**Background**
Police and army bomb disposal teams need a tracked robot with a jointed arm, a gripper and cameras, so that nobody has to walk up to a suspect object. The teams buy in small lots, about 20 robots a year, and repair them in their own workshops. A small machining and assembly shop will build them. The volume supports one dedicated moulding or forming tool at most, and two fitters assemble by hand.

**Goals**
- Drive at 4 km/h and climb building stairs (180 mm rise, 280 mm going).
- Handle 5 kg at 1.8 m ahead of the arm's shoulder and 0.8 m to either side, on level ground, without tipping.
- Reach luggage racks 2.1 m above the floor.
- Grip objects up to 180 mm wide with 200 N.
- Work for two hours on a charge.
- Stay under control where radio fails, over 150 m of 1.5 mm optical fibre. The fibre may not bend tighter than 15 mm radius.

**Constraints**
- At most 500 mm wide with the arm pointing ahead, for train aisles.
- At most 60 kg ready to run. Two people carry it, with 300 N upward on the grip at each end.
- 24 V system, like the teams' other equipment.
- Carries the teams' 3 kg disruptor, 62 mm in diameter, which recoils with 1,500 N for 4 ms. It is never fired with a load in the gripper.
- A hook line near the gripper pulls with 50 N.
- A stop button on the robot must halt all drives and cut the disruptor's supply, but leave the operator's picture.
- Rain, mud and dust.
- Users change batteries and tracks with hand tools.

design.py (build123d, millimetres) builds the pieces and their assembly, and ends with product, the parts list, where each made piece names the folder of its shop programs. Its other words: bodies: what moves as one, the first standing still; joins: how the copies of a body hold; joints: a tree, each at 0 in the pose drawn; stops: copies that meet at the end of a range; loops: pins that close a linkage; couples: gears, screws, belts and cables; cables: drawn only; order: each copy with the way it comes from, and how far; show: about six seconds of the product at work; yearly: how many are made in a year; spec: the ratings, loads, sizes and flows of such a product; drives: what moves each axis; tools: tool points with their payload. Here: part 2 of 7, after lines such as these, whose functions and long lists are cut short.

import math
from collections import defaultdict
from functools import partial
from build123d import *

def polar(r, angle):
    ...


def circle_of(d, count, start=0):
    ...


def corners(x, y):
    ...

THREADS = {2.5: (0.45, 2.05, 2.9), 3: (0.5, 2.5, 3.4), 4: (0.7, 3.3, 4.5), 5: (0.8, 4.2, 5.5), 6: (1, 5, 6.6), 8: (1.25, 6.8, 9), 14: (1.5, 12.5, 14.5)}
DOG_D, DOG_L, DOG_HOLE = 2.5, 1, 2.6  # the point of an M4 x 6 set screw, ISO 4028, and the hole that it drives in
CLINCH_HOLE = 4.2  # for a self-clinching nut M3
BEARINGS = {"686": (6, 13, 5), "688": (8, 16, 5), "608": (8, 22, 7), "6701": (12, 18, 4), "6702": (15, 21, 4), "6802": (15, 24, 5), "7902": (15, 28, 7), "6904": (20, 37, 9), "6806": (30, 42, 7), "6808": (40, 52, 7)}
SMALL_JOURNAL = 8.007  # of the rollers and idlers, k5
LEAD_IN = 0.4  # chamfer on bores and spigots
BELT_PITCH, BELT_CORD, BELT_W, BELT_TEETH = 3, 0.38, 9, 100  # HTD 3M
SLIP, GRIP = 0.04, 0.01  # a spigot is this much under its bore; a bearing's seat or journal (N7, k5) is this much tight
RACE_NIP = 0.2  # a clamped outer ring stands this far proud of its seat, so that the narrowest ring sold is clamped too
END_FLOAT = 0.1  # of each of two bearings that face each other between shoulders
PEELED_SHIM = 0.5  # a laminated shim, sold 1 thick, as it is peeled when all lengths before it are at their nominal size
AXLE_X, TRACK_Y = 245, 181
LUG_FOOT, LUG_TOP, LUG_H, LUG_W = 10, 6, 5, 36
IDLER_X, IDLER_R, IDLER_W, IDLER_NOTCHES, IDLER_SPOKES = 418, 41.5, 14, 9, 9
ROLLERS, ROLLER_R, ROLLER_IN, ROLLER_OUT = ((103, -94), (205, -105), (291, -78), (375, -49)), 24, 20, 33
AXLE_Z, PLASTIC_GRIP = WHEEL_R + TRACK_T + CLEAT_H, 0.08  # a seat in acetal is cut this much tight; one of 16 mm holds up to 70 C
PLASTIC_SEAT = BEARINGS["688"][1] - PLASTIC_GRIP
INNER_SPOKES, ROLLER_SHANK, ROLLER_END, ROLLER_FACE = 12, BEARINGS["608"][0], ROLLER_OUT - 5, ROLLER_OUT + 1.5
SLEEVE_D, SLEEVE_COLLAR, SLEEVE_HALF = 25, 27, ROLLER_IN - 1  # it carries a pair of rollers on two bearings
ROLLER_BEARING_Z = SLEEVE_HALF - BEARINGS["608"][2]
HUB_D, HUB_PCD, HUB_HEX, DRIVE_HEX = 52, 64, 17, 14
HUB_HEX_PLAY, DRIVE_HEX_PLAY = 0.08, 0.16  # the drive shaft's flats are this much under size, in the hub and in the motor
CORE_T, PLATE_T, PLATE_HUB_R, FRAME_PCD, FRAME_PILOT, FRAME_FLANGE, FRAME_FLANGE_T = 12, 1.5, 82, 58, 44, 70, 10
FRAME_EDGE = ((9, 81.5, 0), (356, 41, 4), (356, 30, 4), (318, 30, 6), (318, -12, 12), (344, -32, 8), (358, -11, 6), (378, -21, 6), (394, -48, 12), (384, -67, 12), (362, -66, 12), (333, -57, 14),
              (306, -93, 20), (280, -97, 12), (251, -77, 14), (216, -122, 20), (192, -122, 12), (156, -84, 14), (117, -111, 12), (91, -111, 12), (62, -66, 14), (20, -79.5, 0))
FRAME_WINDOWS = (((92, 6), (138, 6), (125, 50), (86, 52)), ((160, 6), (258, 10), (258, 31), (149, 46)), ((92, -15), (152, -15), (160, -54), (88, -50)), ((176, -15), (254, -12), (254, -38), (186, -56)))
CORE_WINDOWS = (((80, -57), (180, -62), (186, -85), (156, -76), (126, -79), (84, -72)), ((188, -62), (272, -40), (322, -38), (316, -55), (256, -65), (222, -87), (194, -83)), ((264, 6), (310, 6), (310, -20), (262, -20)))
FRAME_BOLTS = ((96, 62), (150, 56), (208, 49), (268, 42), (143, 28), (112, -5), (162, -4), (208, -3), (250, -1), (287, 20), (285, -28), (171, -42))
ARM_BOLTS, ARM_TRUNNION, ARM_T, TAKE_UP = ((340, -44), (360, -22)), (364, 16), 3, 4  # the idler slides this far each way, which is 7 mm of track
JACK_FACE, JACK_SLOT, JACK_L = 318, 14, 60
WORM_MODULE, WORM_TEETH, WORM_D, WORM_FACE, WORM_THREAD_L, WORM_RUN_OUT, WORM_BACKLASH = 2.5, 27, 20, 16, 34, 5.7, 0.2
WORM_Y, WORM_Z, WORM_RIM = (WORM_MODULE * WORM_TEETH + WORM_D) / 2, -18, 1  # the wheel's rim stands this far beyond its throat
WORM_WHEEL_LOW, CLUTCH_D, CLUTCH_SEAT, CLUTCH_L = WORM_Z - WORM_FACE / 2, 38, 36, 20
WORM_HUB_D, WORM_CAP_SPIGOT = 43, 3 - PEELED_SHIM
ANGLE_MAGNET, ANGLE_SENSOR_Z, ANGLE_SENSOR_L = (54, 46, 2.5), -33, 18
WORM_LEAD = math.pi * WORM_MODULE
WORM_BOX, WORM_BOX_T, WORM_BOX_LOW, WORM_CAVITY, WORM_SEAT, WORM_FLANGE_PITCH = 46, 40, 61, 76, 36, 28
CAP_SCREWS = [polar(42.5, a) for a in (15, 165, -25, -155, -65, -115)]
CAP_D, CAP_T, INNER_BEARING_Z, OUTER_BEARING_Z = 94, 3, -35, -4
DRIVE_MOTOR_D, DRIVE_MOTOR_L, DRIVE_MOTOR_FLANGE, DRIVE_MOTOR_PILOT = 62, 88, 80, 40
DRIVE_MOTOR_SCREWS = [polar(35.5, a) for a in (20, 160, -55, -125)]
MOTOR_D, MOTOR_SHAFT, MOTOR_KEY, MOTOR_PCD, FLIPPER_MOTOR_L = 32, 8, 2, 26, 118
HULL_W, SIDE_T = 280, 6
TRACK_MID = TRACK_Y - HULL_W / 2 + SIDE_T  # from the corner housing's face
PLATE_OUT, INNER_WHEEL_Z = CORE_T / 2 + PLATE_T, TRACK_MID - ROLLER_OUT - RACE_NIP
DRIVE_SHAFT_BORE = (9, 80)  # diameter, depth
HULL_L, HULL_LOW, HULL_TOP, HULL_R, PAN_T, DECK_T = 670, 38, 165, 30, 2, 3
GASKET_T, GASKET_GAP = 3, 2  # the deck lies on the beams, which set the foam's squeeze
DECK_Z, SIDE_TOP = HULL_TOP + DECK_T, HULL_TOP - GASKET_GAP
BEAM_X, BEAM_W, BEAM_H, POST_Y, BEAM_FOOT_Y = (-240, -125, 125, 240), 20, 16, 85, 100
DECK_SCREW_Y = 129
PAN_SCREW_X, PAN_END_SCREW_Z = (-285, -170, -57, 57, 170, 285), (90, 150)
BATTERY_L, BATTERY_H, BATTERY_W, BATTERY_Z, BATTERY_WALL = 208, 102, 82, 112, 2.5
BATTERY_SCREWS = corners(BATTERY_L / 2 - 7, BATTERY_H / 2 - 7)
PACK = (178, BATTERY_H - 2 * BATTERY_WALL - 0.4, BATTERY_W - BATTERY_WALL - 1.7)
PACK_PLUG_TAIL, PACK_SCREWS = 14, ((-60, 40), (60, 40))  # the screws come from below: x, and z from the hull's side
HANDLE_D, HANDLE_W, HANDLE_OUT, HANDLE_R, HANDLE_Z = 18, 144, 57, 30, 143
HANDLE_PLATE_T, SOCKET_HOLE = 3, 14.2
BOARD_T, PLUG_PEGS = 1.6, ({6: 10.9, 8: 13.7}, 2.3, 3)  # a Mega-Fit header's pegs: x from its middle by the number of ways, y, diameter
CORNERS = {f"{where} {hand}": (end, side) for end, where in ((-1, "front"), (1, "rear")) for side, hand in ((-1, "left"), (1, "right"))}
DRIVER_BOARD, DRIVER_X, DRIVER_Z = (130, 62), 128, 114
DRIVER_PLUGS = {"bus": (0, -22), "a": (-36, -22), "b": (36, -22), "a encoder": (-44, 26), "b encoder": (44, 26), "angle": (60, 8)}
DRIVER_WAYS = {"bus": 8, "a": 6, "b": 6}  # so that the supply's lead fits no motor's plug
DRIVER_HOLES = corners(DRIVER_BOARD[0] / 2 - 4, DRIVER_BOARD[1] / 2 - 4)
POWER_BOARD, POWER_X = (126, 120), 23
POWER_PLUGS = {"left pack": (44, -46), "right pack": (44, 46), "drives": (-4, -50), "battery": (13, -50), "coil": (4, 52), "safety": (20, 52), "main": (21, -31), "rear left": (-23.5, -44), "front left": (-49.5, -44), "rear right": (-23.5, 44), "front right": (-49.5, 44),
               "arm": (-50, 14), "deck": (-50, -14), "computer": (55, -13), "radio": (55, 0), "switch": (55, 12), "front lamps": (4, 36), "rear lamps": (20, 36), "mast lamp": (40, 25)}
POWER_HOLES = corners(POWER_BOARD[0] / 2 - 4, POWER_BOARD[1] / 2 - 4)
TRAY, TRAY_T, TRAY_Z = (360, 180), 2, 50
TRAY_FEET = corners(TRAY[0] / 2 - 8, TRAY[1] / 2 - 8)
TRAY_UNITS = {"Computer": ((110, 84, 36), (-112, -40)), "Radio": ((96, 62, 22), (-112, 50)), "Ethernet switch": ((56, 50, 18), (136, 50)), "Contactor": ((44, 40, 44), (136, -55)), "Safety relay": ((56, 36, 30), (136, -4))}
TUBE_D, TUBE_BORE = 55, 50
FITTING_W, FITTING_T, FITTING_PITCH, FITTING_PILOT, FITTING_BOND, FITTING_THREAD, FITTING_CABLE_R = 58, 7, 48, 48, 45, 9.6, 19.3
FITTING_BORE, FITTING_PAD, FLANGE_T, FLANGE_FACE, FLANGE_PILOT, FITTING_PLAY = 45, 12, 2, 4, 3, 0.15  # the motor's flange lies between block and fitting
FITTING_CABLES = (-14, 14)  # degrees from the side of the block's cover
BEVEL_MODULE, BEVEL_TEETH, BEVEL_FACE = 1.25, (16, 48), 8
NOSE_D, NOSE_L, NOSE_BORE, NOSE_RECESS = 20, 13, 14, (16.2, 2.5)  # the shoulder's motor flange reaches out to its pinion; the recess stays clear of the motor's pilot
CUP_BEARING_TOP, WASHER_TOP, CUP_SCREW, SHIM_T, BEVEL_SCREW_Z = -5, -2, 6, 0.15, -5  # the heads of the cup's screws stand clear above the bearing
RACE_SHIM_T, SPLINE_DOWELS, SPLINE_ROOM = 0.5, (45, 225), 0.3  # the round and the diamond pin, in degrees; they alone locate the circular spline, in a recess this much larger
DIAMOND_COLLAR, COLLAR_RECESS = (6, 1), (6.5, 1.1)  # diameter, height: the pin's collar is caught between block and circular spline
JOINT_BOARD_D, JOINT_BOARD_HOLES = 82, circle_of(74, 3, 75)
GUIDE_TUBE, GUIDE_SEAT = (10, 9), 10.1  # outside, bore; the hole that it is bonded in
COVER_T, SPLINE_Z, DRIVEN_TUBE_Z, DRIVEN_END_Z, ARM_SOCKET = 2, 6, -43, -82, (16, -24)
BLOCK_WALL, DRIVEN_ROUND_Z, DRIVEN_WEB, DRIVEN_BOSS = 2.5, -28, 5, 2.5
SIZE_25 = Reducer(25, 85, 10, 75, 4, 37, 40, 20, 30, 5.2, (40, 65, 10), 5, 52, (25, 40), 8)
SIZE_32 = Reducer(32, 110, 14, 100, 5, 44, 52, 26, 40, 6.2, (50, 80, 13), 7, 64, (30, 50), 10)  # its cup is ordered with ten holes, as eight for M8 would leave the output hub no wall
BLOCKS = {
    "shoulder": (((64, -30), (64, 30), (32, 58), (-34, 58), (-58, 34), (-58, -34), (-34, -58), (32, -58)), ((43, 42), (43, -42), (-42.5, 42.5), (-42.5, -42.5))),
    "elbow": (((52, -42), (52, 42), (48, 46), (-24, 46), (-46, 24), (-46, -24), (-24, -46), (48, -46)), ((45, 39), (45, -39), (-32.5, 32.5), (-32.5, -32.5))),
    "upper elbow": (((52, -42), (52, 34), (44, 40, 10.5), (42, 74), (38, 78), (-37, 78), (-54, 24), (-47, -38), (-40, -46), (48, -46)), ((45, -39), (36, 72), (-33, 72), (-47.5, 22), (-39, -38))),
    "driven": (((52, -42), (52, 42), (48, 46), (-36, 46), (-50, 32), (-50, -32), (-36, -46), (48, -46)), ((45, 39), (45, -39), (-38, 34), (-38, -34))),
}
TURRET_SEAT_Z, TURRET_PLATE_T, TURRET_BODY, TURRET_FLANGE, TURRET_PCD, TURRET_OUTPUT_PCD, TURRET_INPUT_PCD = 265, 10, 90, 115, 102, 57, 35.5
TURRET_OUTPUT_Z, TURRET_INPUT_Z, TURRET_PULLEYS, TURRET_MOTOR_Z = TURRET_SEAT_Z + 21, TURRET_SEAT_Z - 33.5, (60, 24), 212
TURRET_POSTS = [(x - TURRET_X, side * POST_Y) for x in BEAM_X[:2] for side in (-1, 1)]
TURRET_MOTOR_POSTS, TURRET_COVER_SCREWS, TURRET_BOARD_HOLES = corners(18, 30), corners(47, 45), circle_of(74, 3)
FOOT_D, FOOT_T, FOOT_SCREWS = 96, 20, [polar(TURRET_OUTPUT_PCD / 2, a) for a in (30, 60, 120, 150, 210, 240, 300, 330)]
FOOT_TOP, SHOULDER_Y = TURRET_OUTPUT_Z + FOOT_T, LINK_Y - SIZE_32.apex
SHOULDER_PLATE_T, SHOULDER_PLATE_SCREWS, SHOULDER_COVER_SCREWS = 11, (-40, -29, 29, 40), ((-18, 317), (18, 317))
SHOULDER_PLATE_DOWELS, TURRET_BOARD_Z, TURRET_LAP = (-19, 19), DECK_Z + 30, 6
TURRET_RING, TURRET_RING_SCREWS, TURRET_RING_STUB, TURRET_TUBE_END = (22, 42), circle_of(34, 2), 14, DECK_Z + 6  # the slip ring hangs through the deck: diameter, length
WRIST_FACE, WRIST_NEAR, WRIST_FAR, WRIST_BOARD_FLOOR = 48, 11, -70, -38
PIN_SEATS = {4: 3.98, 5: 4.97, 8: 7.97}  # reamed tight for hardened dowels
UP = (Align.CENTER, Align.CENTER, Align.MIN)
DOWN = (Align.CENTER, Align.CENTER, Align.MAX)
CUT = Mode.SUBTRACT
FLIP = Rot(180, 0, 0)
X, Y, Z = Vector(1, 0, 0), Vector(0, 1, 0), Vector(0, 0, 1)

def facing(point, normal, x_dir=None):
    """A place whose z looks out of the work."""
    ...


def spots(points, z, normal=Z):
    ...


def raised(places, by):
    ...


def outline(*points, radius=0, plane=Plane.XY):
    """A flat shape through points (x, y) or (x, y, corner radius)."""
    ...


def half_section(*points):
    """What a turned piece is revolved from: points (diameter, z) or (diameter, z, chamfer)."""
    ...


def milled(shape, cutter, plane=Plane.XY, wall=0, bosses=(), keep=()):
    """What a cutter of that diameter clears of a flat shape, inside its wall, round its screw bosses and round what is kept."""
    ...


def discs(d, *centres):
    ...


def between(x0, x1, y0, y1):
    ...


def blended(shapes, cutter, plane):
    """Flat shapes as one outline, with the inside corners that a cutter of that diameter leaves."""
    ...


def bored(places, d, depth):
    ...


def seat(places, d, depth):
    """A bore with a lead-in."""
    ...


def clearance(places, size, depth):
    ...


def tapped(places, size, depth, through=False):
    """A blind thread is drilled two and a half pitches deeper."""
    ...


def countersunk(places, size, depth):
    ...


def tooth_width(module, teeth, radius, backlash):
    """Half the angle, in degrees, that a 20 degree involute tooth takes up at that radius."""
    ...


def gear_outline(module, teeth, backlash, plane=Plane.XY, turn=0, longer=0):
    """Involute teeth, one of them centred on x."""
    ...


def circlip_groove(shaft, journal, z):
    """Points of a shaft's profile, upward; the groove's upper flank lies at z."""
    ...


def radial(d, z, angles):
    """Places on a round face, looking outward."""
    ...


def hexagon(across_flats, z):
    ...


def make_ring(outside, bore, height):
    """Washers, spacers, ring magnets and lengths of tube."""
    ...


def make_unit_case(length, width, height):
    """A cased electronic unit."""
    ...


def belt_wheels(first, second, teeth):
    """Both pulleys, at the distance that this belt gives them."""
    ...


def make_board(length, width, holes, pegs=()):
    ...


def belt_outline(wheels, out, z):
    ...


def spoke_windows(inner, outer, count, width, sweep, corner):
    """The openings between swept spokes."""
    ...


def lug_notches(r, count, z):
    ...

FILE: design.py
def frame_outline(z):
    with BuildSketch(Plane.XY.offset(z)) as shape:
        add(outline(*FRAME_EDGE))
        Circle(PLATE_HUB_R)
        for window in FRAME_WINDOWS:
            add(outline(*window, radius=6), mode=CUT)
    return shape.sketch


def make_flipper_plate():
    with BuildPart() as plate:
        extrude(frame_outline(0), PLATE_T, dir=Z)
        Hole(FRAME_PILOT / 2 + 0.1)
        clearance(spots(circle_of(FRAME_PCD, 6), PLATE_T), 5, PLATE_T)
        bored(spots([polar(60, a) for a in range(90, 271, 45)], PLATE_T), 32, PLATE_T)  # behind the wheel
        clearance(spots([*FRAME_BOLTS, *ARM_BOLTS], PLATE_T), 4, PLATE_T)
        bored(spots(ROLLERS, PLATE_T), SLEEVE_D + 0.2, PLATE_T)  # the rims of these holes keep the sleeves in
    return plate.part


def make_flipper_core():
    with BuildPart() as core:
        extrude(frame_outline(-CORE_T / 2), CORE_T, dir=Z)
        with Locations((-PLATE_HUB_R / 2 + 10, 0)):
            Box(2.5 * PLATE_HUB_R, 3 * PLATE_HUB_R, CORE_T, mode=CUT)
        for window in CORE_WINDOWS:
            extrude(outline(*window, radius=6), CORE_T, both=True, mode=CUT)
        with BuildSketch():  # for the end of the tensioner's rod
            with Locations((JACK_FACE, ARM_TRUNNION[1])):
                SlotCenterToCenter(2 * JACK_SLOT, 6.2)
        extrude(amount=CORE_T, both=True, mode=CUT)
        clearance(spots([*FRAME_BOLTS, *ARM_BOLTS], CORE_T / 2), 4, CORE_T)
        bored(spots(ROLLERS, CORE_T / 2), SLEEVE_COLLAR - PLASTIC_GRIP, CORE_T)
    return core.part


def make_hub_spacer():
    with BuildPart() as spacer:
        revolve(half_section((FRAME_PILOT, -CORE_T / 2, LEAD_IN), (FRAME_FLANGE, -CORE_T / 2), (FRAME_FLANGE, CORE_T / 2), (33, CORE_T / 2), (33, 4), (FRAME_PILOT, 4)), Axis.Z)
        clearance(spots(circle_of(FRAME_PCD, 6), CORE_T / 2), 5, CORE_T)
    return spacer.part


def make_roller():
    """A screw draws it onto the axle's end; its nose stays clear of the bearing."""
    nose = SLEEVE_HALF + 2 * END_FLOAT
    with BuildPart() as roller:
        revolve(half_section((ROLLER_SHANK, nose, 0.3), (12, nose), (12, ROLLER_IN), (2 * ROLLER_R, ROLLER_IN, 1), (2 * ROLLER_R, ROLLER_OUT, 1.5), (19, ROLLER_OUT), (19, ROLLER_FACE, 0.8),
                             (0, ROLLER_FACE), (0, ROLLER_END), (ROLLER_SHANK, ROLLER_END)), Axis.Z)
        countersunk([Pos(0, 0, ROLLER_FACE)], 4, ROLLER_FACE - ROLLER_END)
        bored(spots(circle_of(30, 10), ROLLER_OUT), 5.5, ROLLER_OUT - ROLLER_IN)
    return roller.part


def mirrored(side):
    """The profile of a piece that is alike at both ends, from its upper half."""
    return half_section(*side, *[(p[0], -p[1], *p[2:]) for p in side[::-1]])


def make_roller_sleeve():
    """Its bearings lie 31 apart, so 265 N under one tread put 360 N on the nearer, which bears 1370 N at rest."""
    bore, floor = BEARINGS["608"][1] - GRIP, ROLLER_BEARING_Z - END_FLOAT
    with BuildPart() as sleeve:
        revolve(mirrored([(bore - 2 + GRIP, floor), (bore, floor), (bore, SLEEVE_HALF, 0.3), (SLEEVE_D, SLEEVE_HALF, 0.3), (SLEEVE_D, CORE_T / 2), (SLEEVE_COLLAR, CORE_T / 2, 0.3)]), Axis.Z)
    return sleeve.part


def make_roller_axle():
    """265 N under one tread bend it with 42 MPa."""
    shank = ROLLER_SHANK - 0.02
    with BuildPart() as axle:
        revolve(mirrored([(0, ROLLER_END), (shank, ROLLER_END, 0.3), (shank, SLEEVE_HALF + 0.5), (SMALL_JOURNAL, SLEEVE_HALF), (SMALL_JOURNAL, ROLLER_BEARING_Z), (10.5, ROLLER_BEARING_Z)]), Axis.Z)
        tapped([Pos(0, 0, ROLLER_END), Pos(0, 0, -ROLLER_END) * FLIP], 4, 11)
    return axle.part


def make_idler():
    with BuildPart() as idler:
        with BuildSketch(Plane.XY.offset(-IDLER_W / 2)):
            Circle(IDLER_R)
            add(lug_notches(IDLER_R, IDLER_NOTCHES, 0), mode=CUT)
            add(spoke_windows(12, IDLER_R - LUG_H - 3.5, IDLER_SPOKES, 4, 40, 2.1), mode=CUT)
            Circle(PLASTIC_SEAT / 2, mode=CUT)
        extrude(amount=IDLER_W)
    return idler.part


def make_idler_axle():
    with BuildPart() as axle:
        revolve(half_section((0, -PLATE_OUT), (SMALL_JOURNAL, -PLATE_OUT, 0.3), (SMALL_JOURNAL, -2), (10, -2), (10, 2), (SMALL_JOURNAL, 2), (SMALL_JOURNAL, PLATE_OUT, 0.3), (0, PLATE_OUT)), Axis.Z)
        tapped([Pos(0, 0, PLATE_OUT)], 4, 2 * PLATE_OUT, through=True)
    return axle.part


def make_idler_arm():
    """It slides on two bolts, which then clamp it to the frame."""
    (x, y), (u, v) = ARM_BOLTS
    with BuildPart() as arm:
        with BuildSketch():
            add(belt_outline([(u + TAKE_UP, v, 7), (IDLER_X, 0, 12), (*ARM_TRUNNION, 9), (u - TAKE_UP, v, 9)], 0, 0))
            add(belt_outline([(x - TAKE_UP, y, 6), (x + TAKE_UP, y, 6), (u + TAKE_UP, v, 6), (u - TAKE_UP, v, 6)], 0, 0))
            with Locations(*ARM_BOLTS):
                SlotCenterToCenter(2 * TAKE_UP, 4.3, mode=CUT)
        extrude(amount=ARM_T)
        clearance(spots([(IDLER_X, 0)], ARM_T), 4, ARM_T)
        bored(spots([ARM_TRUNNION], ARM_T), 6.2, ARM_T)
    return arm.part


def make_trunnion():
    with BuildPart() as pin:
        revolve(half_section((0, -PLATE_OUT - ARM_T), (6, -PLATE_OUT - ARM_T, LEAD_IN), (6, -PLATE_OUT), (13, -PLATE_OUT), (13, PLATE_OUT), (6, PLATE_OUT), (6, PLATE_OUT + ARM_T, LEAD_IN), (0, PLATE_OUT + ARM_T)), Axis.Z)
        tapped([facing((-6.5, 0, 0), -X)], 6, 13, through=True)
    return pin.part


# Corner drive
def worm_wheel_seat():
    """The inner end of a shaft that carries the worm wheel: circlip groove, bearing journal, and the clutch ring's groove between two lands that centre the wheel."""
    low, journal, land, ring = INNER_BEARING_Z, 30 + GRIP, CLUTCH_D - 2 * SLIP, WORM_WHEEL_LOW + 1
    return [(journal, low - 4, LEAD_IN), *circlip_groove(30, journal, low), (journal, WORM_WHEEL_LOW), (land, WORM_WHEEL_LOW, LEAD_IN), (land, ring), (CLUTCH_SEAT, ring), (CLUTCH_SEAT, ring + CLUTCH_L), (land, ring + CLUTCH_L),
            (land, OUTER_BEARING_Z), (40 + GRIP, OUTER_BEARING_Z + 1.5)]


def hexagon_flats(across_flats, z):
    with BuildSketch(Plane.XY.offset(z)) as waste:
        Circle(across_flats)
        RegularPolygon(across_flats / 2, 6, major_radius=False, mode=CUT)
    return waste.sketch


def make_flipper_shaft():
    flange, wheel = TRACK_MID - PLATE_OUT, INNER_WHEEL_Z + BEARINGS["6808"][2]
    with BuildPart() as shaft:
        revolve(half_section(*worm_wheel_seat(), *circlip_groove(40, 40 + GRIP, INNER_WHEEL_Z), (40 + GRIP, wheel), (43, wheel), (43, flange - FRAME_FLANGE_T), (FRAME_FLANGE, flange - FRAME_FLANGE_T), (FRAME_FLANGE, flange), (FRAME_PILOT - SLIP, flange),
                             (FRAME_PILOT - SLIP, TRACK_MID + 4, LEAD_IN), (37, TRACK_MID + 4, LEAD_IN), (37, TRACK_MID - 5), (34, TRACK_MID - 5), (34, 4), (24, -1), (24, INNER_BEARING_Z - 4)), Axis.Z)
        tapped(spots(circle_of(FRAME_PCD, 6), flange), 5, FRAME_FLANGE_T, through=True)
    return shaft.part


def make_drive_shaft():
    low, journal, end = -WORM_BOX_T - 10, TRACK_MID - 5, TRACK_MID + ROLLER_OUT - 3
    bore, deep = DRIVE_SHAFT_BORE
    with BuildPart() as shaft:
        revolve(half_section((0, low + deep), (bore, low + deep), (bore, low, LEAD_IN), (16, low, 0.8), (16, journal - 6), (23, journal - 2.5), (23, journal), (20 + GRIP, journal), (20 + GRIP, journal + 9),
                             (19.4, journal + 9.5), (19.4, end, 0.8), (0, end)), Axis.Z)
        extrude(hexagon_flats(DRIVE_HEX - DRIVE_HEX_PLAY, low), 10, mode=CUT)
        extrude(hexagon_flats(HUB_HEX - HUB_HEX_PLAY, end), journal + 9 - end, mode=CUT)
        tapped([Pos(0, 0, end)], 8, 16)
    return shaft.part


def make_worm_wheel():
    # Its flanks wrap round the worm and touch it along lines; they are drawn as helical ones
    twist, throat = math.degrees(WORM_FACE / WORM_D / WORM_TEETH), WORM_MODULE * (WORM_TEETH + 2) / 2
    with BuildPart() as wheel:
        loft([gear_outline(WORM_MODULE, WORM_TEETH, WORM_BACKLASH, Plane.XY.offset(WORM_Z + side * WORM_FACE / 2), side * twist, WORM_RIM) for side in (-1, 1)], ruled=True)
        with Locations((0, 0, WORM_Z)):
            Torus(WORM_Y, WORM_Y - throat, mode=CUT)
        for z in (WORM_WHEEL_LOW, WORM_WHEEL_LOW + WORM_FACE - 5):  # the web is sunk on both sides
            revolve(half_section((WORM_HUB_D, z), (55, z), (55, z + 5), (WORM_HUB_D, z + 5)), Axis.Z, mode=CUT)
        revolve(half_section((0, WORM_Z), (WORM_HUB_D, WORM_Z), (WORM_HUB_D, OUTER_BEARING_Z, LEAD_IN), (0, OUTER_BEARING_Z)), Axis.Z)
        revolve(half_section((0, 0), (CLUTCH_D + 1.6, 0), (CLUTCH_D + 1.6, OUTER_BEARING_Z), (CLUTCH_D, OUTER_BEARING_Z - 1.5), (CLUTCH_D, -WORM_BOX_T), (0, -WORM_BOX_T)), Axis.Z, mode=CUT)
    return wheel.part


def make_clutch_ring():
    """A tolerance ring: it sits fast in the shaft's groove, and the wheel slips on its waves before a tooth yields."""
    wave = (CLUTCH_D - CLUTCH_SEAT) / 4 + 0.02
    with BuildPart() as ring:
        Cylinder(CLUTCH_SEAT / 2 + 0.4, CLUTCH_L - 0.2, align=UP)
        with BuildSketch(Plane.XY.offset(2)):
            with PolarLocations(CLUTCH_D / 2 + 0.02 - wave, 30, 6):
                SlotOverall(2.4, 2 * wave, rotation=90)
        extrude(amount=CLUTCH_L - 4.2)
        Hole(CLUTCH_SEAT / 2 - GRIP)
        Box(CLUTCH_D, 0.6, 2 * CLUTCH_L, align=(Align.MIN, Align.CENTER, Align.CENTER), mode=CUT)
    return ring.part


def make_angle_sensor():
    """It reads the ring magnet through the housing's wall."""
    with BuildPart() as sensor:
        revolve(half_section((0, -ANGLE_SENSOR_L), (6, -ANGLE_SENSOR_L, 0.6), (6, 0), (0, 0)), Axis.Z)
        extrude(hexagon(8, 0), 5)
    return sensor.part


def angle_sensor_at(side):
    return facing((side * WORM_BOX, 0, ANGLE_SENSOR_Z), side * X)


def make_worm():
    """One start, right-handed; the motor's keyed shaft enters at +z."""
    tip, root, end, half = WORM_D + 2 * WORM_MODULE, WORM_D - 2.4 * WORM_MODULE, WORM_SEAT + 7, WORM_THREAD_L / 2
    gap = lambda d: WORM_LEAD / 4 + (d - WORM_D) / 2 * math.tan(math.radians(20))
    side = [(15 + GRIP, end, LEAD_IN), (15 + GRIP, WORM_SEAT), (18.5, WORM_SEAT), (18.5, WORM_SEAT - 3), (root - 0.4, WORM_SEAT - 5), (root - 0.4, half + WORM_RUN_OUT), (tip, half)]
    turn = sweep(half_section((root, -gap(root)), (tip + 1, -gap(tip + 1)), (tip + 1, gap(tip + 1)), (root, gap(root))), Helix(WORM_LEAD, WORM_LEAD, WORM_D / 2), is_frenet=True)
    with BuildPart() as worm:
        revolve(mirrored([(0, end), *side]), Axis.Z)
        for k in range(-3, 3):
            add(turn.moved(Pos(0, 0, k * WORM_LEAD)), mode=CUT)
        bored([Pos(0, 0, end)], MOTOR_SHAFT, 20)
        with Locations((0, 0, end)):
            Box(MOTOR_SHAFT / 2 + 1, MOTOR_KEY, 12, align=(Align.MIN, Align.CENTER, Align.MAX), mode=CUT)
    return worm.part


def worm_end_screws(side, out=0):
    return [facing((side * (WORM_BOX + out), WORM_Y + y, WORM_Z + z), side * X) for y, z in corners(WORM_FLANGE_PITCH / 2, WORM_FLANGE_PITCH / 2)]


def make_corner_housing():
    with BuildPart() as housing:
        extrude(outline((WORM_BOX, WORM_BOX_LOW, 2), (-WORM_BOX, WORM_BOX_LOW, 2), (-WORM_BOX, -20, 4), (-20, -WORM_BOX, 4), (20, -WORM_BOX, 4), (WORM_BOX, -20, 4)), -WORM_BOX_T, dir=Z)
        seat([Pos()], WORM_CAVITY, 28)
        seat([Pos(0, 0, -28)], BEARINGS["6806"][1] - GRIP, -28 - INNER_BEARING_Z)  # the bearing stops on a shoulder
        seat([Pos(0, 0, -WORM_BOX_T) * FLIP], DRIVE_MOTOR_PILOT, WORM_BOX_T + INNER_BEARING_Z)
        seat([facing((s * WORM_BOX, WORM_Y, WORM_Z), s * X) for s in (-1, 1)], BEARINGS["7902"][1] - GRIP, WORM_BOX)
        tapped(spots(CAP_SCREWS, 0), 4, 9)
        tapped(spots(DRIVE_MOTOR_SCREWS, -WORM_BOX_T, -Z), 4, 8)
        tapped(worm_end_screws(1) + worm_end_screws(-1), 3, 7)
        tapped([angle_sensor_at(1), angle_sensor_at(-1)], 6, ANGLE_SENSOR_L + 1)
        tapped([facing((s * (AXLE_X - BEAM_X[3]), -WORM_BOX, BEAM_FOOT_Y - HULL_W / 2 + SIDE_T), -Y) for s in (-1, 1)], 6, 13)  # one for each hand
    return housing.part


def make_bearing_cap():
    low, top, shoulder = OUTER_BEARING_Z, SIDE_T + CAP_T, OUTER_BEARING_Z + BEARINGS["6808"][2] + PEELED_SHIM
    with BuildPart() as cap:
        revolve(half_section((52 - GRIP, low, LEAD_IN), (WORM_CAVITY - SLIP, low, LEAD_IN), (WORM_CAVITY - SLIP, SIDE_T), (CAP_D, SIDE_T), (CAP_D, top, LEAD_IN), (50, top, LEAD_IN), (50, top - 4), (47, top - 4), (47, shoulder), (52 - GRIP, shoulder)), Axis.Z)
        clearance(spots(CAP_SCREWS, top), 4, CAP_T)
        bored(spots(circle_of(WORM_CAVITY - 12, 18), low, -Z), 8, SIDE_T - low - 2)  # these lighten it from inside
    return cap.part


def make_worm_cap():
    """z = 0 lies on the housing; its spigot bears on the bearing's outer ring through a shim."""
    with BuildPart() as cap:
        with BuildSketch():
            RectangleRounded(34, 34, 3)
        extrude(amount=3)
        Cylinder(14 - SLIP / 2, WORM_CAP_SPIGOT, align=DOWN)
        bored([Pos(0, 0, -1)], 23, 2)
        clearance(spots(corners(WORM_FLANGE_PITCH / 2, WORM_FLANGE_PITCH / 2), 3), 3, 3)
    return cap.part


def make_wheel_spacer():
    """Its lip takes the worm wheel's hub, so that both lie in line before the shaft comes. On a flipper's shaft its flange carries the angle sensor's magnet."""
    low, bore, (flange, lip, height) = INNER_BEARING_Z + BEARINGS["6806"][2], 30 + SLIP, ANGLE_MAGNET
    with BuildPart() as spacer:
        revolve(half_section((bore, low), (33.6, low), (33.6, low + 0.5), (flange, low + 0.5), (flange, WORM_WHEEL_LOW), (lip - 0.2, WORM_WHEEL_LOW), (lip - 0.2, WORM_WHEEL_LOW + height),
                             (WORM_HUB_D + 0.3, WORM_WHEEL_LOW + height, LEAD_IN), (WORM_HUB_D + 0.3, WORM_WHEEL_LOW), (bore, WORM_WHEEL_LOW, 0.8)), Axis.Z)
    return spacer.part


def make_wrist_spacer():
    """It fills the gap between the worm wheel's hub and the outer bearing, and so stops the wrist's shaft outward."""
    return make_ring(WORM_HUB_D, 40.1, WRIST_NEAR - SIDE_T)


def make_drive_motor():
    """Flanged planetary gear motor with a hollow hexagon output."""
    with BuildPart() as case:
        revolve(half_section((34, 3), (DRIVE_MOTOR_PILOT - SLIP, 3, 0.3), (DRIVE_MOTOR_PILOT - SLIP, 0), (DRIVE_MOTOR_FLANGE, 0), (DRIVE_MOTOR_FLANGE, -6), (DRIVE_MOTOR_D, -6), (DRIVE_MOTOR_D, -42), (DRIVE_MOTOR_D - 3, -42), (DRIVE_MOTOR_D - 3, -74),
                             (DRIVE_MOTOR_D - 8, -74), (DRIVE_MOTOR_D - 8, -DRIVE_MOTOR_L, 1), (0, -DRIVE_MOTOR_L), (0, -20.05), (28.1, -20.05), (28.1, -15.95), (24.06, -15.95), (24.06, 0), (34, 0)), Axis.Z)
        clearance(spots(DRIVE_MOTOR_SCREWS, 0), 4, 6)
    return case.part


def make_drive_motor_output():
    with BuildPart() as hub:
        revolve(half_section((0, -20), (28, -20), (28, -16), (24, -16), (24, -0.5), (0, -0.5)), Axis.Z)
        extrude(hexagon(DRIVE_HEX, 0), -15, mode=CUT)
    return hub.part


# Hull
def side_screws():
    """Holes in the side's edges, for the belly pan."""
    end, mid = HULL_L / 2 - PAN_T, SIDE_T / 2
    return [facing((x, HULL_LOW + PAN_T, mid), -Y) for x in PAN_SCREW_X] + [facing((s * end, z, mid), s * X) for s in (-1, 1) for z in PAN_END_SCREW_Z]


BEAM_END_SCREWS = [(x + s * 5, HULL_TOP - BEAM_H / 2) for x in BEAM_X[1:3] for s in (-1, 1)]


def make_hull_side():
    """y is the height above the floor, z = 0 the inner face. The screws that pass through it are set with thread sealant."""
    end, low = HULL_L / 2 - PAN_T, HULL_LOW + PAN_T
    with BuildPart() as side:
        extrude(outline((-end, low, HULL_R), (end, low, HULL_R), (end, SIDE_TOP), (-end, SIDE_TOP)), SIDE_T, dir=Z)
        with BuildSketch():  # lightening pockets
            with Locations((-146, 65), (146, 65)):
                RectangleRounded(84, 28, 9)
            with Locations((-DRIVER_X, DRIVER_Z), (DRIVER_X, DRIVER_Z)):
                RectangleRounded(110, 60, 9)
            with Locations((-35, 102), (35, 102)):
                RectangleRounded(50, 96, 9)
            with Locations((-308, 112), (308, 112)):
                RectangleRounded(22, 76, 9)
        extrude(amount=SIDE_T - 1.5, mode=CUT)
        for x in (-AXLE_X, AXLE_X):
            bored(spots([(x, AXLE_Z)], SIDE_T), WORM_CAVITY, SIDE_T)
            clearance(spots([(x + u, AXLE_Z - v) for u, v in CAP_SCREWS], SIDE_T), 4, SIDE_T)
        bored(spots([(0, BATTERY_Z)], SIDE_T), SOCKET_HOLE, SIDE_T)
        clearance(spots(BEAM_END_SCREWS, SIDE_T), 4, SIDE_T)
        tapped(spots([(x, BATTERY_Z + y) for x, y in BATTERY_SCREWS], SIDE_T), 4, SIDE_T, through=True)
        tapped(spots([(s * DRIVER_X + x, DRIVER_Z + y) for s in (-1, 1) for x, y in DRIVER_HOLES], SIDE_T), 3, SIDE_T, through=True)
        tapped(side_screws(), 3, 7)
    return side.part

def make_beam(over_axle):
    """Over an axle it stands on the corner housings; elsewhere it is screwed to the sides."""
    half = HULL_W / 2 - SIDE_T
    with BuildPart() as beam:
        Box(BEAM_W, 2 * half, BEAM_H, align=DOWN)
        with BuildSketch():
            SlotOverall(2 * POST_Y - 16, BEAM_W - 6, rotation=90)
            with Locations(*[(0, s * (116 if over_axle else 106)) for s in (-1, 1)]):
                SlotOverall(16 if over_axle else 28, BEAM_W - 6, rotation=90)
        extrude(amount=3 - BEAM_H, mode=CUT)
        tapped(spots([(0, -POST_Y), (0, POST_Y)], 0), 6, BEAM_H, through=True)
        tapped(spots([(0, -DECK_SCREW_Y), (0, DECK_SCREW_Y)], 0), 3, 7)
        if over_axle:
            clearance(feet := spots([(0, -BEAM_FOOT_Y), (0, BEAM_FOOT_Y)], 0), 6, BEAM_H)
            bored(feet, 11, 7)
        else:
            tapped([facing((x, s * half, -BEAM_H / 2), s * Y) for s in (-1, 1) for x in (-5, 5)], 4, 9)
    return beam.part


def pan_screws():
    y = (HULL_W - SIDE_T) / 2
    return [facing((x, s * y, HULL_LOW), -Z) for s in (-1, 1) for x in PAN_SCREW_X] + [facing((e * HULL_L / 2, s * y, z), e * X) for e in (-1, 1) for s in (-1, 1) for z in PAN_END_SCREW_Z]


def handle_screws(end, inward=0):
    return [facing((end * (HULL_L / 2 - PAN_T - inward), s * HANDLE_W / 2, HANDLE_Z), -end * X) for s in (-1, 1)]


def make_belly_pan():
    """It comes off with the tray for overhaul; its seam is closed with non-setting flange sealant."""
    end = HULL_L / 2
    with BuildPart() as pan:
        extrude(outline((-end, SIDE_TOP), (-end, HULL_LOW, HULL_R + PAN_T), (end, HULL_LOW, HULL_R + PAN_T), (end, SIDE_TOP), (end - PAN_T, SIDE_TOP), (end - PAN_T, HULL_LOW + PAN_T, HULL_R),
                        (PAN_T - end, HULL_LOW + PAN_T, HULL_R), (PAN_T - end, SIDE_TOP), plane=Plane.XZ), HULL_W / 2, both=True)
        clearance(pan_screws() + spots(TRAY_FEET, HULL_LOW, -Z), 3, PAN_T)
        clearance(handle_screws(-1) + handle_screws(1), 6, PAN_T)
    return pan.part


def make_handle():
    """Its ends lie on x = 0 and it stands out toward +x."""
    with BuildPart() as handle:
        with BuildLine() as path:
            FilletPolyline((0, -HANDLE_W / 2), (HANDLE_OUT, -HANDLE_W / 2), (HANDLE_OUT, HANDLE_W / 2), (0, HANDLE_W / 2), radius=HANDLE_R)
        with BuildSketch(Plane.YZ):
            with Locations((-HANDLE_W / 2, 0)):
                Circle(HANDLE_D / 2)
        sweep(path=path.line)
        tapped([facing((0, s * HANDLE_W / 2, 0), -X) for s in (-1, 1)], 6, 13)
    return handle.part


def make_handle_plate():
    """Spreads a handle's pull to the hull's sides; y = 0 is the handle's height."""
    with BuildPart() as plate:
        with BuildSketch():
            with Locations((0, -8)):
                RectangleRounded(HULL_W - 2 * SIDE_T - 2, 50, 4)
                RectangleRounded(HANDLE_W - 40, 34, 8, mode=CUT)
        extrude(amount=HANDLE_PLATE_T)
        clearance(spots([(-HANDLE_W / 2, 0), (HANDLE_W / 2, 0)], HANDLE_PLATE_T), 6, HANDLE_PLATE_T)
    return plate.part


def make_deck_gasket():
    """Closed-cell foam at its free thickness, stuck under the deck."""
    with BuildPart() as gasket:
        with BuildSketch():
            RectangleRounded(HULL_L, HULL_W, 2)
            RectangleRounded(HULL_L - 6, HULL_W - 2 * SIDE_T, 2, mode=CUT)
        extrude(amount=GASKET_T)
    return gasket.part


def unit_feet(name):
    (length, _, _), (x, y) = TRAY_UNITS[name]
    return [(x + s * (length / 2 + 5), y) for s in (-1, 1)]


TRAY_NUTS = [(POWER_X + x, y) for x, y in POWER_HOLES] + [p for name in TRAY_UNITS for p in unit_feet(name)]


def make_tray():
    with BuildPart() as tray:
        with BuildSketch():
            RectangleRounded(*TRAY, 6)
            with Locations((POWER_X, 0)):
                RectangleRounded(100, 150, 8, mode=CUT)
            for (length, width, _), at in TRAY_UNITS.values():
                with Locations(at):
                    RectangleRounded(length - 16, width - 16, 6, mode=CUT)
        extrude(amount=TRAY_T)
        clearance(spots(TRAY_FEET, TRAY_T), 3, TRAY_T)
        bored(spots(TRAY_NUTS, TRAY_T), CLINCH_HOLE, TRAY_T)
    return tray.part


def plug_pegs(x, y, side=-1, ways=6):
    """The two holes for the pegs of a Mega-Fit header."""
    return [(x + s * PLUG_PEGS[0][ways], y + side * PLUG_PEGS[1]) for s in (-1, 1)]


def make_corner_driver_board():
    return make_board(*DRIVER_BOARD, DRIVER_HOLES, [peg for name, ways in DRIVER_WAYS.items() for peg in plug_pegs(*DRIVER_PLUGS[name], ways=ways)])


def make_power_board():
    return make_board(*POWER_BOARD, POWER_HOLES, [peg for name, (_, side) in CORNERS.items() for peg in plug_pegs(*POWER_PLUGS[name], side)])


def pack_screws(y):
    return [facing((x, y, z), -Y) for x, z in PACK_SCREWS]


def make_battery_pack():
    """It is screwed into its case, and comes off with it to be charged; its socket takes the hull's plug as the case goes on."""
    with BuildPart() as pack:
        add(make_unit_case(*PACK))
        bored([FLIP], 21, 2.2)
        seat([Pos(0, 0, 2.2) * FLIP], 15.4, 9)
        bored(pack_screws(-PACK[1] / 2), 4, 8)
    return pack.part


def make_pack_plug():
    with BuildPart() as plug:
        revolve(half_section((0, -PACK_PLUG_TAIL), (14, -PACK_PLUG_TAIL), (14, 0), (20, 0), (20, 2), (15, 2), (15, 11, 1.5), (0, 11)), Axis.Z)
    return plug.part


def make_battery_case():
    """z = 0 lies on the hull's side."""
    with BuildPart() as case:
        with BuildSketch():
            RectangleRounded(BATTERY_L, BATTERY_H, 3)
        extrude(amount=BATTERY_W)
        chamfer(case.edges().group_by(Axis.Z)[-1], 1.5)
        with BuildSketch():
            Rectangle(BATTERY_L - 2 * BATTERY_WALL, BATTERY_H - 2 * BATTERY_WALL)
            with Locations(*corners(BATTERY_L / 2 - 7.4, BATTERY_H / 2 - 7.4)):
                Rectangle(14.8, 14.8, mode=CUT)
        extrude(amount=BATTERY_W - BATTERY_WALL - 1.5, mode=CUT)
        with BuildSketch(Plane.XY.offset(BATTERY_W)):  # two sunk panels
            with Locations((-BATTERY_L / 4 - 8, 0), (BATTERY_L / 4 + 8, 0)):
                RectangleRounded(72, 56, 9)
        extrude(amount=-1.5, taper=30, mode=CUT)
        clearance(spots(BATTERY_SCREWS, BATTERY_W), 4, BATTERY_W)
        bored(spots(BATTERY_SCREWS, BATTERY_W), 8, BATTERY_W - 10)
        clearance(pack_screws(-BATTERY_H / 2), 4, BATTERY_WALL)
    return case.part


# Shoulder and elbows
def make_circular_spline(r):
    with BuildPart() as ring:
        revolve(half_section((r.od - SLIP, SPLINE_Z, 0.6), (r.od - SLIP, r.web, 0.6), (1.002 * r.pitch_d, r.web), (1.002 * r.pitch_d, SPLINE_Z)), Axis.Z)  # the fine teeth are drawn as smooth faces
        clearance(spots(circle_of(r.pcd, 12), r.web), r.screw, r.width)
        bored(spline_dowels(r, r.web), 4.01, r.width)
    return ring.part


def spline_dowels(r, z):
    """A dowel and a diamond pin through the circular spline centre it, and the housing, on the input shaft's bearing. x runs from one to the other."""
    return [Pos(*polar(r.pcd / 2, a), z) * Rot(0, 0, a) for a in SPLINE_DOWELS]


def make_flexspline(r):
    d, t, low = 0.993 * r.pitch_d, 0.012 * r.pitch_d, r.cup_end
    with BuildPart() as cup:
        revolve(half_section((r.bore, low), (r.boss, low), (r.boss, low + t / 2), (d - 8 * t, low + t / 2), (d - t, low + 4 * t), (d - t, SPLINE_Z - t), (d, SPLINE_Z), (d, r.web - 0.3), (d - 3 * t, r.web - 0.3),
                             (d - 3 * t, low + 4.5 * t), (d - 9 * t, low + 1.5 * t), (r.boss, low + 1.5 * t), (r.boss, r.cup_boss), (r.bore, r.cup_boss)), Axis.Z)
        clearance(spots(r.cup_holes, r.cup_boss), CUP_SCREW, r.cup_boss - low)
    return cup.part


def generator_screws(r, d):
    return radial(d, (r.web + r.hub_top) / 2, (0, 90))


def make_wave_generator(r):
    d = r.pitch_d
    with BuildPart() as plug:
        revolve(half_section((15, SPLINE_Z), (0.95 * d, SPLINE_Z), (0.95 * d, r.web - 0.5), (0.88 * d, r.web - 0.5), (0.88 * d, r.web - 4), (0.76 * d, r.web - 4), (0.76 * d, r.web - 0.5), (27, r.web - 0.5), (27, r.hub_top), (15, r.hub_top)), Axis.Z)
        bored(generator_screws(r, 27), 4, 8)
    return plug.part


def make_cup_washer(r):
    """Centred in the cup, it also seats the input shaft's second bearing."""
    _, outside, width = BEARINGS["6702"]
    low, floor = r.cup_boss - 2, CUP_BEARING_TOP - width
    with BuildPart() as washer:
        revolve(half_section((16, low), (r.bore - SLIP, low, 0.3), (r.bore - SLIP, r.cup_boss), (r.boss, r.cup_boss), (r.boss, WASHER_TOP), (outside - GRIP, WASHER_TOP, 0.3), (outside - GRIP, floor),
                             (outside - 2, floor), (outside - 2, floor - 0.5), (16, floor - 0.5)), Axis.Z)
        clearance(spots(r.cup_holes, WASHER_TOP), CUP_SCREW, WASHER_TOP - r.cup_boss)
    return washer.part


def make_friction_shim(r):
    """One lies on each end of the output hub. They are the margin against blows: at a friction of only 0.15 the cup's screws carry 255 N m in size 25 and 430 N m in size 32."""
    with BuildPart() as shim:
        Cylinder(r.bearing[0] / 2 - 0.5, SHIM_T, align=UP)
        Hole(r.bore / 2 + 0.1)
        clearance(spots(r.cup_holes, SHIM_T), CUP_SCREW, SHIM_T)
    return shim.part


def make_reducer_housing(r):
    race, room, d, low = r.bearing[1], round(r.pitch_d + 2.5), r.od - SLIP, r.race_low + RACE_NIP
    groove = [(d, -10), (r.od - 3.6, -10), (r.od - 3.6, -13.4), (d, -13.4)] if r is SIZE_25 else []  # an elbow's O-ring is squeezed 16%
    with BuildPart() as housing:
        revolve(half_section((room, SPLINE_Z, LEAD_IN), (d, SPLINE_Z, LEAD_IN), *groove, (d, low, 0.8), (race - GRIP, low, LEAD_IN), (race - GRIP, r.race_top),
                             (race - 6, r.race_top), (race - 6, r.race_top + 1.8), (room, r.race_top + 1.8)), Axis.Z)
        tapped(spots(circle_of(r.pcd, 12), SPLINE_Z), r.screw, 11)
        bored(spline_dowels(r, SPLINE_Z), 4.01, 8)
        tapped(spots(circle_of(r.clamp_pcd, 12), low, -Z), r.clamp_screw, 2 * r.clamp_screw + 2)
    return housing.part


def make_race_clamp(r):
    """It bears on the outer ring alone. The turret's peak torque puts 1.2 kN on the worst of the shoulder's screws, prying included."""
    with BuildPart() as clamp:
        Cylinder(r.clamp_pcd / 2 + r.clamp_screw + 1.5, r.clamp_t, align=UP)
        Hole(r.bearing[1] / 2 - 3)
        countersunk(spots(circle_of(r.clamp_pcd, 12), r.clamp_t), r.clamp_screw, r.clamp_t)
    return clamp.part


def make_output_hub(r):
    journal, shoulder, face = r.bearing[0] + GRIP, r.bearing[0] + 7, r.cup_end - SHIM_T
    with BuildPart() as hub:
        revolve(half_section((GUIDE_SEAT, r.hub_low), (journal, r.hub_low, LEAD_IN), (journal, r.race_top), (shoulder, r.race_top), (shoulder, face), (r.bore - SLIP, face),
                             (r.bore - SLIP, r.cup_end + 3, LEAD_IN), (GUIDE_SEAT, r.cup_end + 3, LEAD_IN)), Axis.Z)
        clearance(spots(r.cup_holes, r.cup_end), CUP_SCREW, r.cup_end - r.race_low + 3)
    return hub.part


def make_input_shaft(r):
    """The points of set screws drive it; a circlip passes the gears' thrust to the lower bearing."""
    low, top, d = CUP_BEARING_TOP - BEARINGS["6702"][2], r.apex - 1, 15 - 0.02
    with BuildPart() as shaft:
        revolve(half_section((11, low), (d, low, LEAD_IN), *circlip_groove(15, d, CUP_BEARING_TOP + 1.2), (d, r.hub_top), (17.5, r.hub_top), (17.5, r.hub_top + 1), (15 + GRIP, r.hub_top + 1), (15 + GRIP, r.hub_top + 6),
                             (d, r.hub_top + 6.5), (d, top, LEAD_IN), (11, top)), Axis.Z)
        bored(generator_screws(r, 15) + radial(15, r.apex + BEVEL_SCREW_Z, [0]), DOG_HOLE, 3)
    return shaft.part


def make_guide_tube(length):
    return make_ring(GUIDE_TUBE[0], GUIDE_TUBE[1], length)


def make_bevel_gear(teeth, mate):
    """Straight bevel gear with its apex at the origin and its back toward -z; a tooth lies on x."""
    radius, cone = BEVEL_MODULE * teeth / 2, math.atan2(teeth, mate)
    toe, virtual = 1 - BEVEL_FACE * math.sin(cone) / radius, teeth / math.cos(cone)
    at = lambda h, side=0: Vector(radius + h * math.cos(cone), side, -radius / math.tan(cone) + h * math.sin(cone))
    half = lambda h: math.radians(tooth_width(BEVEL_MODULE, virtual, r := BEVEL_MODULE * virtual / 2 + h, 0.12)) * r
    flank = [(h * BEVEL_MODULE, half(max(h, -0.6) * BEVEL_MODULE)) for h in (-1.5, -0.6, 0, 0.5, 0.95)]
    heel = [at(h, w) for h, w in flank] + [at(h, -w) for h, w in flank[::-1]]
    tooth = Solid.make_loft([Wire.make_polygon([p * f for p in heel]) for f in (0.999, toe + 0.001)], ruled=True)
    root, back = at(-1.25 * BEVEL_MODULE), at(-3.2 * BEVEL_MODULE)
    body = [(2 * back.X * toe, back.Z * toe), (2 * root.X * toe, root.Z * toe), (2 * root.X, root.Z), (2 * back.X, back.Z)]
    with BuildPart() as gear:
        if teeth > mate:
            revolve(half_section((15, -1, LEAD_IN), (25, -1), (25, back.Z * toe), *body, (17.6, back.Z), (17.6, -17.8), (15, -17.8)), Axis.Z)
            bored(radial(25, BEVEL_SCREW_Z, [0]), 4, 7)
        else:
            revolve(half_section((0, back.Z * toe), *body[:3], (18, root.Z - 1), (18, -47), (MOTOR_SHAFT, -47), (MOTOR_SHAFT, -34), (0, -34)), Axis.Z)
            with Locations((0, 0, -47)):
                Box(MOTOR_SHAFT / 2 + 1, MOTOR_KEY, 13, align=(Align.MIN, Align.CENTER, Align.MIN), mode=CUT)
            bored([facing((-9, 0, -41), -X)], 4, 6)
        with PolarLocations(0, teeth):
            add(tooth)
    return gear.part


def fitting_screws(face):
    return [face * at for at in spots(corners(FITTING_PITCH / 2, FITTING_PITCH / 2), 0)]


def tube_face(x, z, cover):
    """Where a tube's fitting sits on a block; its x points to the block's cover."""
    return facing((x, 0, z), X, cover)


def tube_pad(face):
    """The wall that takes a fitting's screws, seen along the joint's axis."""
    return between(face - FITTING_PAD, face, -FITTING_W / 2, FITTING_W / 2)


def make_drive_block(r, shape):
    edge, screws = BLOCKS[shape]
    plan, top = outline(*edge, radius=3), Plane.XY.offset(r.top)
    with BuildPart() as block:
        extrude(outline(*edge, radius=3, plane=Plane.XY.offset(1)), r.top - 1, dir=Z)
        seat([Pos(0, 0, 1) * FLIP], r.od + SPLINE_ROOM, r.web - 1)
        extrude(milled(plan, 16, top, BLOCK_WALL, screws, [tube_pad(r.tube_face) - discs(r.od, (0, 0))]), r.floor - r.top, dir=Z, mode=CUT)
        if shape == "upper elbow":  # room for the cable's slack
            extrude(milled(plan, 16, top, BLOCK_WALL, screws, [discs(r.od + 2 * BLOCK_WALL, (0, 0)), between(-60, 60, -60, 10)]), 1 + BLOCK_WALL - r.top, dir=Z, mode=CUT)
        with Locations((0, 0, r.floor)):
            Cylinder(17, 6.9, align=UP)
        bored([Pos(0, 0, r.web) * FLIP], 29, r.floor - r.web)
        bored([Pos(0, 0, r.web) * FLIP], BEARINGS["6802"][1] - GRIP, r.hub_top + 6 - r.web)
        bored([Pos(0, 0, r.top)], 21, r.top)
        clearance(spots(circle_of(r.pcd, 12), r.floor), r.screw, r.floor - r.web)
        bored(spline_dowels(r, r.floor), PIN_SEATS[4], r.floor - r.web)
        bored([spline_dowels(r, r.web)[1] * FLIP], *COLLAR_RECESS)
        tapped(spots(JOINT_BOARD_HOLES, r.floor), 3, r.floor - r.web, through=True)
        tapped(spots(screws, r.top), 3, 7)
        face = tube_face(r.tube_face, r.apex, Z)
        seat([face], FITTING_PILOT, FITTING_PAD + 1)
        tapped(fitting_screws(face), 4, FITTING_THREAD)
    return block.part


def hub_seat(r, thickness):
    """On a driven block or the shoulder plate: the boss that takes the reducer's screws. A peeled shim lies between it and the bearing's inner ring."""
    top, seat_floor, back = r.race_low - RACE_SHIM_T, r.hub_low - SHIM_T, r.clamp_floor - thickness
    with Locations((0, 0, r.clamp_floor)):
        Cylinder(r.bearing[0] / 2 + 3.5, top - r.clamp_floor, align=UP)
    bored([Pos(0, 0, top)], r.bearing[0] + SLIP, top - seat_floor)
    bored([Pos(0, 0, top)], 12, top - back)
    tapped(spots(r.cup_holes, seat_floor), CUP_SCREW, seat_floor - back, through=True)


def make_driven_block():
    r, (edge, screws) = SIZE_25, BLOCKS["driven"]
    plan, end, pad = outline(*edge, radius=3), Plane.XY.offset(DRIVEN_END_Z), between(0, r.tube_face, -FITTING_W / 2, FITTING_W / 2)
    with BuildPart() as block:
        extrude(outline(*edge, radius=3, plane=end), DRIVEN_ROUND_Z - DRIVEN_END_Z, dir=Z)
        extrude(blended([discs(r.od + 6, (0, 0)), pad], 20, Plane.XY.offset(-1)), DRIVEN_ROUND_Z + 1, dir=Z)
        seat([Pos(0, 0, -1)], r.od + 0.6, -1 - r.clamp_floor)
        extrude(milled(plan, 12, end, BLOCK_WALL, screws, [tube_pad(r.tube_face)]), r.clamp_floor - DRIVEN_WEB - DRIVEN_END_Z, dir=Z, mode=CUT)
        with Locations((0, 0, r.clamp_floor - DRIVEN_WEB)):  # for the length of the threads
            Cylinder(r.boss / 2 + 1, DRIVEN_BOSS, align=DOWN)
        hub_seat(r, DRIVEN_WEB + DRIVEN_BOSS)
        tapped(spots(screws, DRIVEN_END_Z, -Z), 3, 7)
        face = tube_face(r.tube_face, DRIVEN_TUBE_Z, -Z)
        seat([face], FITTING_PILOT, FLANGE_PILOT + 0.5)
        bored([face * Pos(*polar(FITTING_CABLE_R, FITTING_CABLES[0]))], 8, FITTING_PAD)
        tapped(fitting_screws(face), 4, FITTING_THREAD)
    return block.part


def make_cover(edge, screws, sockets=(), spares=()):
    """It lies on a milled face with non-setting flange sealant."""
    with BuildPart() as cover:
        extrude(outline(*edge, radius=3), COVER_T, dir=Z)
        clearance(spots(screws, COVER_T), 3, COVER_T)
        if sockets:
            bored(spots(sockets, COVER_T), SOCKET_HOLE, COVER_T)
        if spares:
            bored(spots(spares, COVER_T), CLINCH_HOLE, COVER_T)
    return cover.part


def make_tube_fitting():
    """z = 0 lies on the motor's flange. Two lands centre the spigot in the tube, with a 0.2 glue gap between them; both square flanges of a link lie on one plate while the epoxy cures."""
    end, land, gap = FITTING_T + FITTING_BOND, TUBE_BORE - 0.1, TUBE_BORE - 0.4
    with BuildPart() as fitting:
        with BuildSketch():
            RectangleRounded(FITTING_W, FITTING_W, 5)
        extrude(amount=FITTING_T)
        revolve(half_section((0, 1), (land, 1), (land, FITTING_T + 4), (gap, FITTING_T + 4), (gap, end - 5), (land, end - 5), (land, end, 0.8), (0, end)), Axis.Z)
        Hole(FITTING_BORE / 2)
        seat([FLIP], FITTING_PILOT, FLANGE_FACE - FLANGE_T + 0.3)
        clearance(raised(fitting_screws(Pos()), FITTING_T), 4, FITTING_T)
    return fitting.part


def make_motor_flange(nose=False):
    """z = 0 lies on the block. It centres the fitting on the block and carries the gearmotor, which draws out of the tube once the fitting's screws are undone."""
    with BuildPart() as flange:
        with BuildSketch():
            RectangleRounded(FITTING_W, FITTING_W, 5)
        extrude(amount=FLANGE_T)
        revolve(half_section((0, -FLANGE_PILOT), (FITTING_PILOT - SLIP, -FLANGE_PILOT, LEAD_IN), (FITTING_PILOT - SLIP, 1), (FITTING_PILOT - FITTING_PLAY, 1),
                             (FITTING_PILOT - FITTING_PLAY, FLANGE_FACE, LEAD_IN), (0, FLANGE_FACE)), Axis.Z)
        motor_screws = spots(circle_of(MOTOR_PCD, 4, 45), -FLANGE_PILOT, -Z)
        if nose:  # its bearing carries the motor's shaft close behind the pinion, and centres the motor
            with Locations((0, 0, -FLANGE_PILOT)):
                Cylinder(NOSE_D / 2, NOSE_L, align=DOWN)
            Hole(NOSE_BORE / 2)
            seat([Pos(0, 0, -FLANGE_PILOT - NOSE_L) * FLIP], BEARINGS["688"][1] - GRIP, BEARINGS["688"][2])
            bored([Pos(0, 0, FLANGE_FACE)], *NOSE_RECESS)
            clearance(motor_screws, 3, FLANGE_FACE + FLANGE_PILOT)
        else:
            Hole(8)
            countersunk(motor_screws, 3, FLANGE_FACE + FLANGE_PILOT)
        bored(spots([polar(FITTING_CABLE_R, a) for a in (*FITTING_CABLES, 76, 104, 166, 194, 256, 284)], FLANGE_FACE), 6.5, FLANGE_FACE + FLANGE_PILOT)
        clearance(raised(fitting_screws(Pos()), FLANGE_T), 4, FLANGE_T)
    return flange.part


def make_joint_board():
    with BuildPart() as board:
        with BuildSketch():
            Circle(JOINT_BOARD_D / 2)
            with Locations((JOINT_BOARD_D / 2 + 2, 0)):  # the cables come in here
                Rectangle(20, JOINT_BOARD_D, mode=CUT)
            Circle(6, mode=CUT)
        extrude(amount=BOARD_T)
        bored(spots(JOINT_BOARD_HOLES, BOARD_T), 3.2, BOARD_T)
    return board.part


# Turret
def make_turret_reducer_housing():
    with BuildPart() as case:
        revolve(half_section((35.9, -27.5), (TURRET_BODY - SLIP, -27.5, 0.8), (TURRET_BODY - SLIP, 0), (TURRET_FLANGE, 0), (TURRET_FLANGE, 9), (TURRET_BODY, 9), (TURRET_BODY, 20, 0.8), (76.2, 20), (76.2, 2.2), (35.9, 2.2)), Axis.Z)
        clearance(spots(circle_of(TURRET_PCD, 12), 9), 4, 9)
    return case.part


def make_turret_reducer_output():
    with BuildPart() as disc:
        revolve(half_section((35.2, 2.3), (76, 2.3), (76, 21, 0.5), (35.2, 21)), Axis.Z)
        bored(spots(circle_of(TURRET_OUTPUT_PCD, 12), 21), 4, 7)
    return disc.part


def make_turret_reducer_input():
    with BuildPart() as shaft:
        revolve(half_section((29, -33.5), (42, -33.5), (42, -27.6), (35, -27.6), (35, 20.5), (29, 20.5)), Axis.Z)
        bored(spots(circle_of(TURRET_INPUT_PCD, 6), -33.5, -Z), 3, 4.5)
    return shaft.part


def make_turret_slip_ring(rotor):
    """Its flange lies on z = 0; the rotor's leads come out of the stub."""
    d, length = TURRET_RING
    with BuildPart() as ring:
        if rotor:
            revolve(half_section((0, 6 - length), (14, 6 - length), (14, -4), (GUIDE_TUBE[1] - 0.2, -4), (GUIDE_TUBE[1] - 0.2, TURRET_RING_STUB, 0.8), (0, TURRET_RING_STUB)), Axis.Z)
        else:
            with BuildSketch():
                SlotOverall(2 * d, d + 2)
            extrude(amount=2)
            Cylinder(d / 2, length, align=DOWN)
            bored([Pos(0, 0, 2)], GUIDE_TUBE[1] - 0.1, 6)
            bored([Pos(0, 0, -3.95)], 14.1, length - 9.9)
            clearance(spots(TURRET_RING_SCREWS, 2), 3, 2)
    return ring.part


TURRET_WHEELS = belt_wheels(*TURRET_PULLEYS, BELT_TEETH)
TURRET_MOTOR_X = TURRET_WHEELS[1][0]


def make_turret_plate():
    with BuildPart() as plate:
        with BuildSketch():
            add(outline((-62, -40), (-44, -96), (92, -96), (112, -36), (112, 36), (92, 96), (-44, 96), (-62, 40), radius=11))
            for side in (-1, 1):
                add(outline((-22, side * 64), (30, side * 60), (70, side * 70), (64, side * 87), (-20, side * 87), radius=6.5), mode=CUT)
        extrude(amount=-TURRET_PLATE_T, dir=Z)
        seat([Pos()], TURRET_BODY, TURRET_PLATE_T)
        bored([Pos(TURRET_MOTOR_X, 0)], 40, TURRET_PLATE_T)
        clearance(spots(TURRET_POSTS, 0), 6, TURRET_PLATE_T)
        tapped(spots([*circle_of(TURRET_PCD, 12), *TURRET_COVER_SCREWS], 0), 4, TURRET_PLATE_T, through=True)
        tapped(spots([(TURRET_MOTOR_X + x, y) for x, y in TURRET_MOTOR_POSTS], 0), 3, TURRET_PLATE_T, through=True)
    return plate.part


def make_turret_post():
    with BuildPart() as post:
        Cylinder(10, TURRET_SEAT_Z - TURRET_PLATE_T - DECK_Z, align=UP)
        Hole(6)
    return post.part


def make_turret_motor_plate():
    with BuildPart() as plate:
        with BuildSketch():
            RectangleRounded(50, 70, 5)
            with Locations(*TURRET_MOTOR_POSTS):  # it slides on these to tension the belt
                SlotCenterToCenter(3, THREADS[3][2], mode=CUT)
        extrude(amount=3)
        Hole(8.1)
        clearance(spots(circle_of(30, 4, 45), 3), 3, 3)
    return plate.part


SHOULDER_PLATE_Y = SHOULDER_Y + SIZE_32.clamp_floor - SHOULDER_PLATE_T / 2


def make_turret_foot():
    with BuildPart() as foot:
        revolve(half_section((GUIDE_SEAT, 0, LEAD_IN), (76 + SLIP, 0), (76 + SLIP, -0.8), (FOOT_D, -0.8), (FOOT_D, FOOT_T, 1), (GUIDE_SEAT, FOOT_T, 1)), Axis.Z)
        clearance(spots(FOOT_SCREWS, FOOT_T), 4, FOOT_T)
        bored(spots(FOOT_SCREWS, FOOT_T), 8, FOOT_T - 6)
        under = spots([(x, SHOULDER_PLATE_Y) for x in SHOULDER_PLATE_SCREWS], -1, -Z)
        clearance(under, 5, FOOT_T + 1)
        bored(under, 9.5, FOOT_T - 7)
        bored(spots([(x, SHOULDER_PLATE_Y) for x in SHOULDER_PLATE_DOWELS], FOOT_T), PIN_SEATS[5], FOOT_T)
    return foot.part
